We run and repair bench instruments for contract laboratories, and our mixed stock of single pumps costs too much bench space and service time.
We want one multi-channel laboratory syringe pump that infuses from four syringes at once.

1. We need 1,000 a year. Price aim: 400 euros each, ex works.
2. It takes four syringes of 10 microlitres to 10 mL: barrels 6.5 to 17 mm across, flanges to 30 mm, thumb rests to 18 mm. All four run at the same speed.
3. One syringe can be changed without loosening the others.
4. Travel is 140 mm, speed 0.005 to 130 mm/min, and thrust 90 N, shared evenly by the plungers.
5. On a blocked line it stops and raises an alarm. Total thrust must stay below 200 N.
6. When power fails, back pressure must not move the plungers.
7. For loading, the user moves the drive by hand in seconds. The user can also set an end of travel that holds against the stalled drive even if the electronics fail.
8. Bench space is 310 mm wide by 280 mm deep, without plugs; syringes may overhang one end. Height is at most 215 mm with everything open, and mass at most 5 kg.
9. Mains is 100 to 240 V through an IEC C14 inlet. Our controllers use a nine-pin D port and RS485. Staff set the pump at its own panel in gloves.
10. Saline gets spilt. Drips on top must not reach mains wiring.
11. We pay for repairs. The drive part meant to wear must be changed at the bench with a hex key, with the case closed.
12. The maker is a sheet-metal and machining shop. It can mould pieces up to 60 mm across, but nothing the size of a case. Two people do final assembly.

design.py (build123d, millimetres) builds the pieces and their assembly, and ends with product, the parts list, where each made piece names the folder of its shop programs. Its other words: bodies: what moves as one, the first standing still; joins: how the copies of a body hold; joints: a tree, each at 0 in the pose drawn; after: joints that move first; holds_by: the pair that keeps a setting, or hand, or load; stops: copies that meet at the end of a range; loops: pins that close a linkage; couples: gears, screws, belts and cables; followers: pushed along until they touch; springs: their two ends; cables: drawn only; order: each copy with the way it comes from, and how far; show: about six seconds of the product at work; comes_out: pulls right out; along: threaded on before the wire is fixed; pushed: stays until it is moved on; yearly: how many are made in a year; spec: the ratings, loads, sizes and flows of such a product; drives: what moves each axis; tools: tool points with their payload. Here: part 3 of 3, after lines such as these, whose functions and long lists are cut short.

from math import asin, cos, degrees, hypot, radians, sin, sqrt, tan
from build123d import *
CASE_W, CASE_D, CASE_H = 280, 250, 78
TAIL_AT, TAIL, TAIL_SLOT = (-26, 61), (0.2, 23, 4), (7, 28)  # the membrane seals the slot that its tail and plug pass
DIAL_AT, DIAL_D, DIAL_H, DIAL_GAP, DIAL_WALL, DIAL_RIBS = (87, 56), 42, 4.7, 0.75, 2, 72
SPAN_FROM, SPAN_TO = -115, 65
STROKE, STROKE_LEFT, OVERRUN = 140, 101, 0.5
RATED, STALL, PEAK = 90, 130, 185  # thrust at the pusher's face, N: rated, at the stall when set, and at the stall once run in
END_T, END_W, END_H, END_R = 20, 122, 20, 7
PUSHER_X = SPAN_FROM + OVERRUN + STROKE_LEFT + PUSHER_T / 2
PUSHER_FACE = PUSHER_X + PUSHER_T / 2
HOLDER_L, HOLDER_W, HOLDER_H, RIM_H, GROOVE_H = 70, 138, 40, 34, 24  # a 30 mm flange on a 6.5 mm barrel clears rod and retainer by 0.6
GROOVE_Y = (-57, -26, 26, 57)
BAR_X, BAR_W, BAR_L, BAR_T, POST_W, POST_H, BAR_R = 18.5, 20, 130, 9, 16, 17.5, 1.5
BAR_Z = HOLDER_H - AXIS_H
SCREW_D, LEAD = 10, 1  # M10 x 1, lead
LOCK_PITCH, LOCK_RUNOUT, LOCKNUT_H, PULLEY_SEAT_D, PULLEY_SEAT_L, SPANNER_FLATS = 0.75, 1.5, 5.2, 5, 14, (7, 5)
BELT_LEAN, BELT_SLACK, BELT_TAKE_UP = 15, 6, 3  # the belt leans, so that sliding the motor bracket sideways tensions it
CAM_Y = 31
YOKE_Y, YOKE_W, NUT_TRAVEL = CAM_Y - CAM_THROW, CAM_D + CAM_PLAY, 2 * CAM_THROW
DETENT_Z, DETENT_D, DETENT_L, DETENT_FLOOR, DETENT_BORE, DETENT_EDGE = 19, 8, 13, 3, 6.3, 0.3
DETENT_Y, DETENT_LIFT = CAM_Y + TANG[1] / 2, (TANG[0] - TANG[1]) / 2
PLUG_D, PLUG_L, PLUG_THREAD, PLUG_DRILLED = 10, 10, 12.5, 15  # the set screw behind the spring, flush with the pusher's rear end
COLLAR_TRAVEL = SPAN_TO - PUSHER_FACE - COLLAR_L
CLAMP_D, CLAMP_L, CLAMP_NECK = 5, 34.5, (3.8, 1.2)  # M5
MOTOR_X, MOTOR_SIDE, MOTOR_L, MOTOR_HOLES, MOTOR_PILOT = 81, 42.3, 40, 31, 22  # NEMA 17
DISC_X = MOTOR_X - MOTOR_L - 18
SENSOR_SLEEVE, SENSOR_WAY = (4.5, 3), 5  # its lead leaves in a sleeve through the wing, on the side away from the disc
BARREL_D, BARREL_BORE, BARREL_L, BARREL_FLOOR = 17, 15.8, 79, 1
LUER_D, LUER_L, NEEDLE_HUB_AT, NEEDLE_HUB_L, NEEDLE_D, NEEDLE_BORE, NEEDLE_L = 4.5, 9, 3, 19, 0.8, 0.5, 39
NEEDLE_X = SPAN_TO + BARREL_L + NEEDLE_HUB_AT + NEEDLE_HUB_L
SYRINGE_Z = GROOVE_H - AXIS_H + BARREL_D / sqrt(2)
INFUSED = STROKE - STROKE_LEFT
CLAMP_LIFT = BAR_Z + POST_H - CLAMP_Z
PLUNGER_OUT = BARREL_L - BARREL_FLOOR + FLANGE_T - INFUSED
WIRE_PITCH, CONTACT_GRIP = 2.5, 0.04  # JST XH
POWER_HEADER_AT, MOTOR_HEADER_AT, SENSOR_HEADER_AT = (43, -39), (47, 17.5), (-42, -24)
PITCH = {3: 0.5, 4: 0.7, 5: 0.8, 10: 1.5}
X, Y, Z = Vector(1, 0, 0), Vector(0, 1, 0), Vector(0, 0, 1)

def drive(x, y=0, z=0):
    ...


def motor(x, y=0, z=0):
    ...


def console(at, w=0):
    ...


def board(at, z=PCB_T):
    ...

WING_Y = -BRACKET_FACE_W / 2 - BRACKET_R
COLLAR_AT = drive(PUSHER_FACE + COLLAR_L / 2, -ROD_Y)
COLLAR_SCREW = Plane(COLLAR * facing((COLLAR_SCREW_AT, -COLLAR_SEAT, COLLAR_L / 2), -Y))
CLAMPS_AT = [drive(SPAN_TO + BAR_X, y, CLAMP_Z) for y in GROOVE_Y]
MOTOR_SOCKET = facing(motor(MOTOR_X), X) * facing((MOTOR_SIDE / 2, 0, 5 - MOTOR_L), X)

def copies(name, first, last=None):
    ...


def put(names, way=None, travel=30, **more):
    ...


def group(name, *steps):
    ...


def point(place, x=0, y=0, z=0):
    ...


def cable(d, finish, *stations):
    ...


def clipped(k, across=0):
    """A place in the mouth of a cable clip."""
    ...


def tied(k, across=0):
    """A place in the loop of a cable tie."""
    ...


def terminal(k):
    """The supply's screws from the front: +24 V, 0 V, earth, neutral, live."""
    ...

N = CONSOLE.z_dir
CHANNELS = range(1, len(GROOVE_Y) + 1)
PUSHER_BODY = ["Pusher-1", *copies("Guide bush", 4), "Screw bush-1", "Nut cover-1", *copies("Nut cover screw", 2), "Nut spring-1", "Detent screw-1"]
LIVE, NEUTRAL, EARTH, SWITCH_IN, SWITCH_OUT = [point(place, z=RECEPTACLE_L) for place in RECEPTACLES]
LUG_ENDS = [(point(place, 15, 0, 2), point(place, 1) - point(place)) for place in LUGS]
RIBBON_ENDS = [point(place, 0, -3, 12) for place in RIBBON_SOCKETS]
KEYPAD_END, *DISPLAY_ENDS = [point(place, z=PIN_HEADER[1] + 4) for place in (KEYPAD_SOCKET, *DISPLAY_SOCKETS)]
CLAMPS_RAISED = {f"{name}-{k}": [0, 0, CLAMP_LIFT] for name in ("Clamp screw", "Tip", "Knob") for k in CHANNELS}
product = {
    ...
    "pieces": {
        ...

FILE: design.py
        # the locknut, the set screws of pulleys, code hub, rods and detent, and the screws of motor, bracket, sensor, retainer and nut cover, are thread-locked
        **{name: {"bought": size} for size, names in {
            "ISO7045 M3x6": ("Case screw", "Console screw", "Board screw"), "ISO7045 M3x8": ("Inlet screw",),
            "ISO7045 M3x4": ("Supply screw",), "ISO7045 M3x10": ("Sensor screw", "Retainer screw"), "ISO4032 M3": ("Sensor nut",), "ISO10511 M4": ("Earth locknut",),
            "ISO7045 M4x6": ("Foot screw",), "ISO4762 M3x6": ("Motor screw",), "ISO4762 M4x10": ("Block screw",), "ISO4762 M4x12": ("Bracket screw",),
            "ISO4762 M5x16": ("Post screw",), "ISO10642 M3x10": ("Nut cover screw",), "ISO4026 M3x5": ("Pulley screw",), "ISO4026 M4x6": ("Rod screw",),
            "ISO4032 M4": ("Earth nut",), "ISO4032 M6x0.75": ("Locknut",), "ISO4026 M10x10": ("Detent screw",), "ISO2338 3x10": ("Dowel",),
            "CLINCH M3": ("Clinch nut M3",), "CLINCH M4": ("Clinch nut M4",), "STANDOFF M3x8": ("Standoff",), "STUD M4x15": ("Earth stud",)}.items() for name in names},
    },
    "bodies": {
        "frame": ["Cover-1"],
        "pusher": PUSHER_BODY,
        "half nut": ["Half nut-1"],
        "release knob": ["Cam shaft-1", "Knob-5"],
        "detent": ["Detent pin-1"],
        "lead screw": ["Lead screw-1", *copies("Fixed bearing inner", 2), "Far bearing inner-1", "Spacer-1", "Screw pulley-1", "Pulley screw-1", "Locknut-1"],
        "rotor": ["Motor rotor-1", "Motor pulley-1", "Code hub-1", "Code disc-1", *copies("Pulley screw", 2, 3)],
        "collar": ["Collar-1"],
        "collar screw": ["Collar screw-1"],
        "dial": ["Dial-1", "Encoder shaft-1"],
        **{f"clamp {k}": [f"Clamp screw-{k}", f"Tip-{k}", f"Knob-{k}"] for k in CHANNELS},
        **{f"plunger {k}": [f"Plunger-{k}", f"Stopper-{k}"] for k in CHANNELS},
    },
    "joins": [
        *[[name, "Cover-1", "weld"] for name in ("Right cheek-1", "Left cheek-1")],  # TIG butt seams, dressed flush
        *[[name, "Cover-1", "weld"] for name in (*copies("Weld bush", 8), "Cover stud-1")],  # stud welds
        *[[name, "Cover-1", "press"] for name in copies("Clinch nut M3", 3)],
        *[[name, "Base-1", "press"] for name in (*copies("Clinch nut M3", 4, 8), *copies("Clinch nut M4", 4), *copies("Standoff", 6), *copies("Earth stud", 2))],
        ["Key membrane-1", "Cover-1", "glue"], ["Overlay-1", "Key membrane-1", "glue"], ["Pane-1", "Key membrane-1", "glue"], ["Gasket-1", "Holder-1", "glue"],
        ["Dial-1", "Encoder shaft-1", "press"], ["Mains switch-1", "Base-1", "snap"], ["Terminal cover-1", "Supply-1", "snap"],
        *[[name, "Panel board-1", "solder"] for name in ("Keypad header-1", "Encoder body-1", "Ribbon header-2")],
        *[[name, "Main board-1", "solder"] for name in ("Control port-1", *copies("Bus header", 2), "Power header-1", "Sensor header-1", "Motor header-1", "Ribbon header-1", "Display header-1")],
        ["Display header-2", "Display-1", "solder"],
        # plugs and push-on terminals hold by their sprung contacts, and pull off by hand
        *[[f"{use} plug-{k}", f"{use} header-{k}", "press"] for use in ("Ribbon", "Display") for k in (1, 2)],
        *[[f"{use} plug-1", f"{use} header-1", "press"] for use in ("Power", "Sensor", "Motor", "Keypad")], ["Motor plug-2", "Motor stator-1", "press"],
        *[[name, "Inlet-1", "press"] for name in copies("Receptacle", 3)], *[[name, "Mains switch-1", "press"] for name in copies("Receptacle", 4, 5)],
        *[[name, "Holder-1", "press"] for name in copies("Dowel", 3)], *[[name, "Pusher-1", "press"] for name in (*copies("Guide bush", 4), "Screw bush-1")],
        *[[name, "Cover-1", "glue"] for name in (*copies("Cable clip", 2), *copies("Cable tie", 2, 4))], ["Cable tie-1", "Motor bracket-1", "glue"],
        *[[name, "Base-1", "glue"] for name in (*copies("Cable clip", 3, 4), *copies("Cable tie", 5, 7))],
        ["Far bearing inner-1", "Lead screw-1", "press"], ["Code hub-1", "Code disc-1", "stake"],
        ["Knob-5", "Cam shaft-1", "glue"], *[[f"Knob-{k}", f"Clamp screw-{k}", "glue"] for k in CHANNELS],  # epoxy, keyed into the knurl
        *[[f"Tip-{k}", f"Clamp screw-{k}", "overmould"] for k in CHANNELS],
        *[[f"Needle hub-{k}", f"Barrel-{k}", "press"] for k in CHANNELS],  # on the Luer cone
        *[[f"Barrel-{k}", "Holder-1", "rests"] for k in CHANNELS],  # its clamp screw also presses it into the groove
    ],

    "joints": [
        # its front end is wherever the collar is set; with the collar at the holder it goes 6.5 further
        {"name": "push", "type": "slide", "on": "frame", "moves": "pusher", "at": drive(PUSHER_X), "axis": X, "range": [-STROKE_LEFT - OVERRUN, INFUSED], "after": {"collar": INFUSED}},
        {"name": "lead screw", "type": "hinge", "on": "frame", "moves": "lead screw", "at": drive(SPAN_TO), "axis": X},
        {"name": "rotor", "type": "hinge", "on": "frame", "moves": "rotor", "at": motor(MOTOR_X), "axis": X},
        {"name": "release", "type": "hinge", "on": "pusher", "moves": "release knob", "at": drive(PUSHER_X, CAM_Y), "axis": Z, "range": [0, 180], "holds_by": ["Detent pin-1", "Cam shaft-1"]},
        {"name": "half nut", "type": "slide", "on": "pusher", "moves": "half nut", "at": drive(PUSHER_X), "axis": Y, "range": [0, NUT_TRAVEL]},
        {"name": "detent", "type": "slide", "on": "pusher", "moves": "detent", "at": drive(PUSHER_X, DETENT_Y, DETENT_Z), "axis": Y, "range": [0, DETENT_LIFT]},
        {"name": "collar", "type": "slide", "on": "frame", "moves": "collar", "at": COLLAR_AT, "axis": X, "range": [0, COLLAR_TRAVEL], "after": {"collar screw": 180},
         "holds_by": ["Collar-1", "Guide rod-1"]},
        {"name": "collar screw", "type": "screw", "on": "collar", "moves": "collar screw", "at": COLLAR_SCREW.origin, "axis": COLLAR_SCREW.z_dir, "pitch": PITCH[3], "range": [0, 16 * 360],
         "comes_out": True},
        {"name": "dial", "type": "hinge", "on": "frame", "moves": "dial", "at": console(DIAL_AT).position, "axis": N, "holds_by": ["Encoder body-1", "Encoder shaft-1"]},
        # on a thinner barrel a clamp screw goes up to 15 further down; a microlitre syringe needs 13 of it
        *[{"name": f"clamp {k}", "type": "screw", "on": "frame", "moves": f"clamp {k}", "at": at, "axis": Z, "pitch": PITCH[CLAMP_D], "range": [0, 360 * CLAMP_LIFT / PITCH[CLAMP_D]]}
          for k, at in zip(CHANNELS, CLAMPS_AT)],
        *[{"name": f"plunger {k}", "type": "slide", "on": "frame", "moves": f"plunger {k}", "at": drive(SPAN_TO, y, SYRINGE_Z), "axis": X, "range": [-PLUNGER_OUT, INFUSED],
           "after": {"push": -STROKE_LEFT}, "comes_out": True, "holds_by": [f"Stopper-{k}", f"Barrel-{k}"]} for k, y in zip(CHANNELS, GROOVE_Y)],
    ],
    "stops": [
        {"joint": "push", "at": INFUSED, "between": ["Pusher-1", "Collar-1"]}, {"joint": "push", "at": -STROKE_LEFT - OVERRUN, "between": ["Pusher-1", "End block-1"]},
        *[{"joint": "release", "at": at, "between": ["Cam shaft-1", "Half nut-1"]} for at in (0, 180)],
        {"joint": "collar", "at": 0, "between": ["Collar-1", "Pusher-1"]}, {"joint": "collar", "at": COLLAR_TRAVEL, "between": ["Collar-1", "Holder-1"]},
        *[{"joint": f"clamp {k}", "at": 0, "between": [f"Tip-{k}", f"Barrel-{k}"]} for k in CHANNELS],
        *[{"joint": f"clamp {k}", "at": 360 * CLAMP_LIFT / PITCH[CLAMP_D], "between": [f"Tip-{k}", "Clamp bar-1"]} for k in CHANNELS],
    ],
    "loops": [{"between": ["half nut", "release knob"], "type": "slot", "at": drive(PUSHER_X, YOKE_Y), "axis": Z, "along": X}],
    "couples": [
        # the screw drives the pusher, and only while the nut is engaged; freed, the pusher slides by hand
        {"follows": "lead screw", "drive": "push", "ratio": -360 / LEAD, "between": ["Lead screw-1", "Half nut-1"]},
        {"follows": "rotor", "drive": "lead screw", "between": ["Motor pulley-1", "Screw pulley-1"], "belt": "Belt-1"},
    ],
    "followers": [
        {"joint": "detent", "between": ["Detent pin-1", "Cam shaft-1"], "toward": -1},  # where crests meet, it takes the nut home as soon as the screw turns
        *[{"joint": f"plunger {k}", "between": [f"Plunger-{k}", "Pusher-1"], "pushed": True} for k in CHANNELS],
    ],
    "springs": [{"copy": "Nut spring-1", "from": ["detent", drive(PUSHER_X, DETENT_Y + DETENT_FLOOR, DETENT_Z)], "to": ["pusher", drive(PUSHER_X, END_W / 2 - PLUG_L, DETENT_Z)]}],
    # Screw, half nut, screw bush, crank and detent run in lithium grease NLGI 2, and the rods in light machine oil.
    # 0.5 mm a motor turn. With the friction of thread, screw bush and guides, a motor torque of 0.12 N m gives 130 N greased (0.15), up to 185 N run in (0.1), and 69 N dry (0.3).
    # The stall is the limit of thrust. The main board's divider caps the current at 0.38 A, which is that torque, and the controller can only lower it.
    # Each pump, freshly greased, is run slowly against a force gauge, and its trimmer is turned until it stalls at 130 N, and sealed. The nut then bears 152 N.
    "drives": [{"joint": "push", "by": ["Motor stator-1", "Motor rotor-1"], "rated": RATED, "peak": PEAK, "speed": 130 / 60}],
    "tools": [{"on": "Pusher-1", "at": drive(PUSHER_FACE, 0, SYRINGE_Z), "payload_kg": 9}],  # a thrust of 9 kgf on the plungers, not a carried weight
    # Mains, 100 to 240 V, 0.4 A: inlet and its 1 A fuse, switch, supply. Earth: inlet, base stud, supply; a strap between two more studs bonds the cover to the base.
    # 24 V, 1.1 A: from the supply to the power header; it feeds the stepper driver (good for 2 A a phase) and the 5 V converter.
    # 5 V, 0.3 A: from that converter to the controller, the display, the panel board and the optical fork.
    # Motor: up to 0.38 A a phase, from the driver through the motor header (3 A) and a four-core lead.
    # Optical fork: a three-core lead to the sensor header and an interrupt input; a stall disables the driver.
    # Display: a 10-wire ribbon, split at both ends, joins pins 1 to 6, 15, 17, 19 and 20 of its row to the same pins of the main board's header.
    # Panel board with the dial's encoder: a 14-way ribbon. The keys' 9-way film tail plugs into the panel board.
    # The run key disables the driver; the mains switch cuts all.
    # The leads between cover and base have loops: they are plugged and tied with the base up to 140 clear of the cover.
    # All loops are anchored at the left end of the case, and no free length of any lead is long enough to reach the code disc, the belt or a pulley.
    "cables": [
        cable(2.2, "brown plastic", (LIVE, -Y), ((107, 72, 37), X), (SWITCH_IN, Y)),
        cable(2.2, "brown plastic", (SWITCH_OUT, -Y), ((126, 80, 30), (0, -0.4, -1)), (tied(5, -1.15) + Y * 4, -Y), (tied(5, -1.15) - Y * 4, -Y), (clipped(2, 5) + Y * 6, -Y), (clipped(2, 5) - Y * 6, -Y),
              ((121, 10, 18), (-0.7, -1, 0.5)), (terminal(4), -X)),
        cable(2.2, "blue plastic", (NEUTRAL, -Y), ((90, 76, 33), (1, 0, -0.2)), ((114, 73, 24), (1, -0.6, -0.8)), (tied(5, 1.15) + Y * 4, -Y), (tied(5, 1.15) - Y * 4, -Y), (clipped(2) + Y * 6, -Y),
              (clipped(2) - Y * 16, -Y), ((120, 1, 16), (-0.5, -1, 0.8)), (terminal(3), -X)),
        cable(2.2, "green plastic", (EARTH, -Y), ((79, 77.5, 42), (-0.6, 0, -1)), ((74, 74, 20), -Z), (LUG_ENDS[0][0], -LUG_ENDS[0][1])),
        cable(2.2, "green plastic", LUG_ENDS[1], (clipped(2, -5) + Y * 6, -Y), (clipped(2, -5) - Y * 22, -Y), ((118, -6, 14), (0, -1, 0.5)), (terminal(2), -X)),
        cable(2.2, "green plastic", LUG_ENDS[2], ((-114, 18, 9), Y), ((-114, 30, 21), Z), ((-114, 18, 33), -Y), ((-114, -22, 33), -Y), ((-114, -33, 44), Z), ((-114, -22, 55), Y),
              ((-114, 18, 57), Y), ((-114, 30, 69), Z), ((-114, 18, 81), -Y), (LUG_ENDS[3][0], -LUG_ENDS[3][1])),
        *[cable(1.8, colour, (terminal(k), X), ((118 + 4 * k, -45, 17), -Y), (clipped(3, 2 - 3 * k) + X * 100, -X), (clipped(3, 2 - 3 * k) - X * 6, -X), ((-21 - 2.5 * k, -40, 12), Y),
                (tied(6, 2.2 * k - 1.1) - Y * 4, Y), (tied(6, 2.2 * k - 1.1) + Y * 3, Y), ((-21 - 2.2 * k, 24.5, 20), Z), ((-21 - 2.2 * k, 24.5, 28), Z), ((-21 - 2.2 * k, 31, 34.5), Y),
                (point(board(POWER_HEADER_AT), (0.5 - k) * WIRE_PITCH, 0, 10), -Z))
          for k, colour in enumerate(("red plastic", "black plastic"))],
        cable(3.6, "grey plastic", (point(MOTOR_SOCKET, z=10), Y), ((40, 98, 64), (-0.5, 0.7, 0.7)), (tied(2) + X * 6, -X), (tied(2) - X * 6, -X), (tied(3) + X * 6, -X), (tied(3) - X * 8, -X),
              ((-129, 92, 74), -Y), ((-129, 60, 73), -Y), ((-129, 46, 59), -Z), ((-129, 60, 45), Y), ((-130, 104, 45), Y), (tied(4) - X * 4, X), (tied(4) + X * 6, X),
              ((-38, 99, 45), (1, -0.3, 0)), (point(board(MOTOR_HEADER_AT), z=10), -Z)),
        cable(2.5, "black plastic", (motor(DISC_X, WING_Y - SENSOR_SLEEVE[1]), -Y), (motor(DISC_X - 9, WING_Y - SENSOR_SLEEVE[1] - 9), -X), (tied(0) + X * 2, -X), (tied(0) - X * 6, -X),
              ((-58, 10, 52), (-1, 0, 0.4)), (tied(1) + X * 4, -X), (tied(1) - X * 2, -X), ((-106, 8, 68), -Z), ((-96, 6, 58), (1, 0, -0.2)), ((-66, 14, 44), (0.4, 1, 0)), ((-66, 78, 44), Y),
              ((-78, 90, 44), -X), ((-94, 76, 44), (-0.4, -1, 0)), (point(board(SENSOR_HEADER_AT), z=10), -Z)),
        cable(1, "grey plastic", (DISPLAY_ENDS[0], Z), ((-119, 64, 43), -Y), ((-120, 40, 44), -Y), ((-120, 33, 51), Z), ((-119, 40, 58), Y), ((-111, 94, 59), Y), ((-108, 104, 70), Z),
              (clipped(0) + Vector(-11, 48, -0.8), (0.3, -1, 0)), (clipped(0) + Vector(0, 8, -0.8), -Y), (clipped(0) + Vector(0, -8, -0.8), -Y), ((-86, 22, 68), (0.2, -0.6, -1)), ((-82, -6, 34), (0, -0.8, -1)),
              ((-81, -28, 20), -Y), (DISPLAY_ENDS[1], N)),
        cable(1, "grey plastic", (RIBBON_ENDS[0], -Y), ((-98, 18, 40), Z), ((-96, 32, 54), Y), ((-90, 97, 56), Y), ((-90, 108, 67), Z), (clipped(0) + Vector(1, 50, 0.8), -Y),
              (clipped(0) + Vector(0, -8, 0.8), -Y), ((-76, 8, 80), (0.8, -1, 0)), (clipped(1) - X * 8, X), (clipped(1) + X * 8, X), ((-16, -26, 52), (0.3, -1, -1.1)), ((-4, -62, 27), (0.6, -1, -0.3)),
              ((24, -86, 21), X), (RIBBON_ENDS[1], X)),
        cable(0.3, "clear plastic", (point(console(TAIL_AT, -TAIL[2])), -N), (point(console(TAIL_AT, -9), 8), X), (KEYPAD_END - X * 26 + N * 10, X - N), (KEYPAD_END - X * 6 - N * 6, X), (KEYPAD_END, N)),
    ],
    "order": [
        put("Cover-1"), put("Right cheek-1", X), put("Left cheek-1", -X), put(copies("Weld bush", 8), -N), put("Cover stud-1", -Z), put(copies("Clinch nut M3", 3), Z, 8),
        group("carriage", put("Pusher-1"), put(copies("Guide bush", 2), -X), put(copies("Guide bush", 3, 4), X), put("Screw bush-1", X), put("Half nut-1", -X), put("Cam shaft-1", Z, 45),
              put("Detent pin-1", Y, 35), put("Nut spring-1", Y), put("Detent screw-1", Y), put("Nut cover-1", -X), put(copies("Nut cover screw", 2), -X), put("Knob-5", Z)),
        group("clamp", put("Clamp bar-1"),
              *[step for k in CHANNELS for step in (group(f"tipped screw {k}", put(f"Clamp screw-{k}"), put(f"Tip-{k}", -Z, 10)), put(f"@tipped screw {k}", -Z, 50))], put(copies("Knob", 4), Z)),
        group("mechanism", put("Holder-1"), put(copies("Dowel", 2), -Z), put("Dowel-3", Z), put("@clamp", Z), put("Post screw-1", -Z, 60),
              group("spindle", put("Lead screw-1"), put(["Fixed bearing inner-1", "Fixed bearing outer-1"], X, 40), put(["Fixed bearing inner-2", "Fixed bearing outer-2"], X),
                    put("Spacer-1", X), put("Locknut-1", X)),
              put("@spindle", -X, 40), put("Retainer-1", -X, 200), put(copies("Retainer screw", 2), -X),
              group("belted pulley", put("Screw pulley-1"), put("Belt-1", in_place="opened")),  # the belt is endless, and is looped on
              put("@belted pulley", path=[[PULLEY_SEAT_L + 0.5, 0, 0], [0, 0, -40]]), put("Pulley screw-1", -Z),
              put(copies("Guide rod", 2), -X), put("Rod screw-1", -Z), put("Collar-1", -X, 160), put("Collar screw-1", COLLAR_SCREW.z_dir),
              # the carriage slides on with its nut freed, and the end block is pushed home on the rods
              put("@carriage", -X, 160), put(["Far bearing inner-1", "Far bearing outer-1"], -X), put("End block-1", -X), put("Rod screw-3", -Z), put("Gasket-1", -Z)),
        put("@mechanism", Z, 70), put(copies("Block screw", 6), -Z),
        put(["Rod screw-2", "Rod screw-4"], -Z),  # through the deck, each with the pusher drawn up to its end of the rear rod
        group("motor unit", put("Motor bracket-1"), put("Fork sensor-1", Y, 15), put(copies("Sensor screw", 2), Y), put(copies("Sensor nut", 2), -Y), put("Cable tie-1", -Y),
              group("coded motor", put(["Motor stator-1", "Motor rotor-1"]), group("code wheel", put("Code hub-1"), put("Code disc-1", -X)), put("@code wheel", -X), put("Pulley screw-3", -Z)),
              put("@coded motor", -Z, 60), put(copies("Motor screw", 4), X), put("Motor pulley-1", X), put("Pulley screw-2", -Z)),
        put("@motor unit", path=[[0, BELT_SLACK, 0], [-14, 0, 0], [0, 0, -90]], aside={"Belt-1": [0, BELT_SLACK, 0]}), put(copies("Bracket screw", 4), -Z),
        group("front sheet", put("Key membrane-1"), put("Overlay-1", N), put("Pane-1", -N)), put("@front sheet", N),
        group("display", put("Display-1"), put("Display header-2", -N)), put("@display", path=[-N * 12, [0, 0, -60]]),
        group("keypad", put("Panel board-1"), put(["Encoder body-1", "Encoder shaft-1"], N), put(["Ribbon header-2", "Keypad header-1"], -N)),
        put("@keypad", path=[-N * 16, [0, 0, -60]]), put(copies("Console screw", 8), -N), put("Dial-1", N),
        put(["Display plug-2", "Ribbon plug-2", "Keypad plug-1"], -N), put("Motor plug-2", Y, 15), put("Ring lug-4", -Z), put("Earth locknut-3", -Z),
        put([*copies("Cable clip", 2), *copies("Cable tie", 2, 4)], -Z),
        group("controller", put("Main board-1"), put(["Control port-1", *copies("Bus header", 2), "Power header-1", "Sensor header-1", "Motor header-1", "Ribbon header-1", "Display header-1"], Z)),
        group("chassis", put("Base-1"), put(copies("Clinch nut M3", 4, 8), -Y), put(copies("Clinch nut M4", 4), Z), put([*copies("Standoff", 6), *copies("Earth stud", 2)], -Z),
              put(copies("Foot", 4), -Z), put(copies("Foot screw", 4), -Z), put("Supply-1", Z), put(copies("Supply screw", 2), -Z),
              put(["Inlet-1", "Mains switch-1"], Y, 40), put(copies("Inlet screw", 2), Y),
              put("Ring lug-1", Z, 15), put("Earth nut-1", Z, 15), put(copies("Ring lug", 2, 3), Z, 15), put(copies("Earth locknut", 2), Z, 15),
              put(copies("Receptacle", 5), -Y, 15), put("Terminal cover-1", Z), put([*copies("Cable clip", 3, 4), *copies("Cable tie", 6, 7)], Z),
              put("@controller", path=[[0, -10, 0], [0, 0, 80]]), put(copies("Board screw", 6), Z), put(copies("Jack screw", 2), Y),
              put("Cable tie-5", -Y), put(["Power plug-1", "Sensor plug-1", "Motor plug-1", "Ribbon plug-1", "Display plug-1"], Z)),
        put("@chassis", -Z, 90), put(copies("Case screw", 3), -Z), put(copies("Case screw", 4, 6), Y),
        # the syringes are laid in with the clamp screws raised
        *[put([f"Barrel-{k}", f"Plunger-{k}", f"Stopper-{k}"], path=[[0, 0, 7], Y * 2 * HOLDER_W * side], aside=CLAMPS_RAISED) for k, side in ((2, -1), (1, -1), (3, 1), (4, 1))],
        *[put([f"Needle hub-{k}", f"Needle-{k}"], X) for k in CHANNELS],
    ],
    "show": [
        {"move": {"collar screw": 180}, "seconds": 0.2}, {"move": {"collar": INFUSED}, "seconds": 0.5}, {"move": {"collar screw": 0, "dial": 180}, "seconds": 0.4},
        {"move": {"push": INFUSED}, "seconds": 4.5, "steady": True}, {"move": {"push": -STROKE_LEFT}, "seconds": 1.4, "steady": True},
        {"move": {"release": 180, **{f"clamp {k}": 1080 for k in CHANNELS}}, "seconds": 0.7},
    ],
    "spec": {
        "size": [None, CASE_D, None],
        "grams": 4500, "volts": 230, "watts": 20, "mates": [["Motor bracket-1", "NEMA 17"]],
        "work": [{"drive": "push", "by": "motor", "out": "push", "travel": STROKE, "newtons": RATED, "rated": STALL}],
        "loads": [{"on": "Pusher-1", "newtons": PEAK, "way": -X, "at": drive(PUSHER_FACE, 0, SYRINGE_Z)},
                  {"on": "Collar-1", "newtons": 450, "way": X, "at": COLLAR_AT},  # what the clamped collar is to hold: 2.4 times the highest stall
                  {"on": "Holder-1", "newtons": PEAK, "way": X, "at": drive(SPAN_TO, 0, SYRINGE_Z)},
                  {"on": "Clamp bar-1", "newtons": 200, "way": Z, "at": drive(SPAN_TO + BAR_X, GROOVE_Y[0], BAR_Z + POST_H)}],
        "flows": [{"of": "water", "bar": 1.1, "in": drive(SPAN_TO + BARREL_L - 10, y, SYRINGE_Z), "out": drive(NEEDLE_X + NEEDLE_L - 4, y, SYRINGE_Z), "bore": NEEDLE_BORE} for y in GROOVE_Y],
    },
}
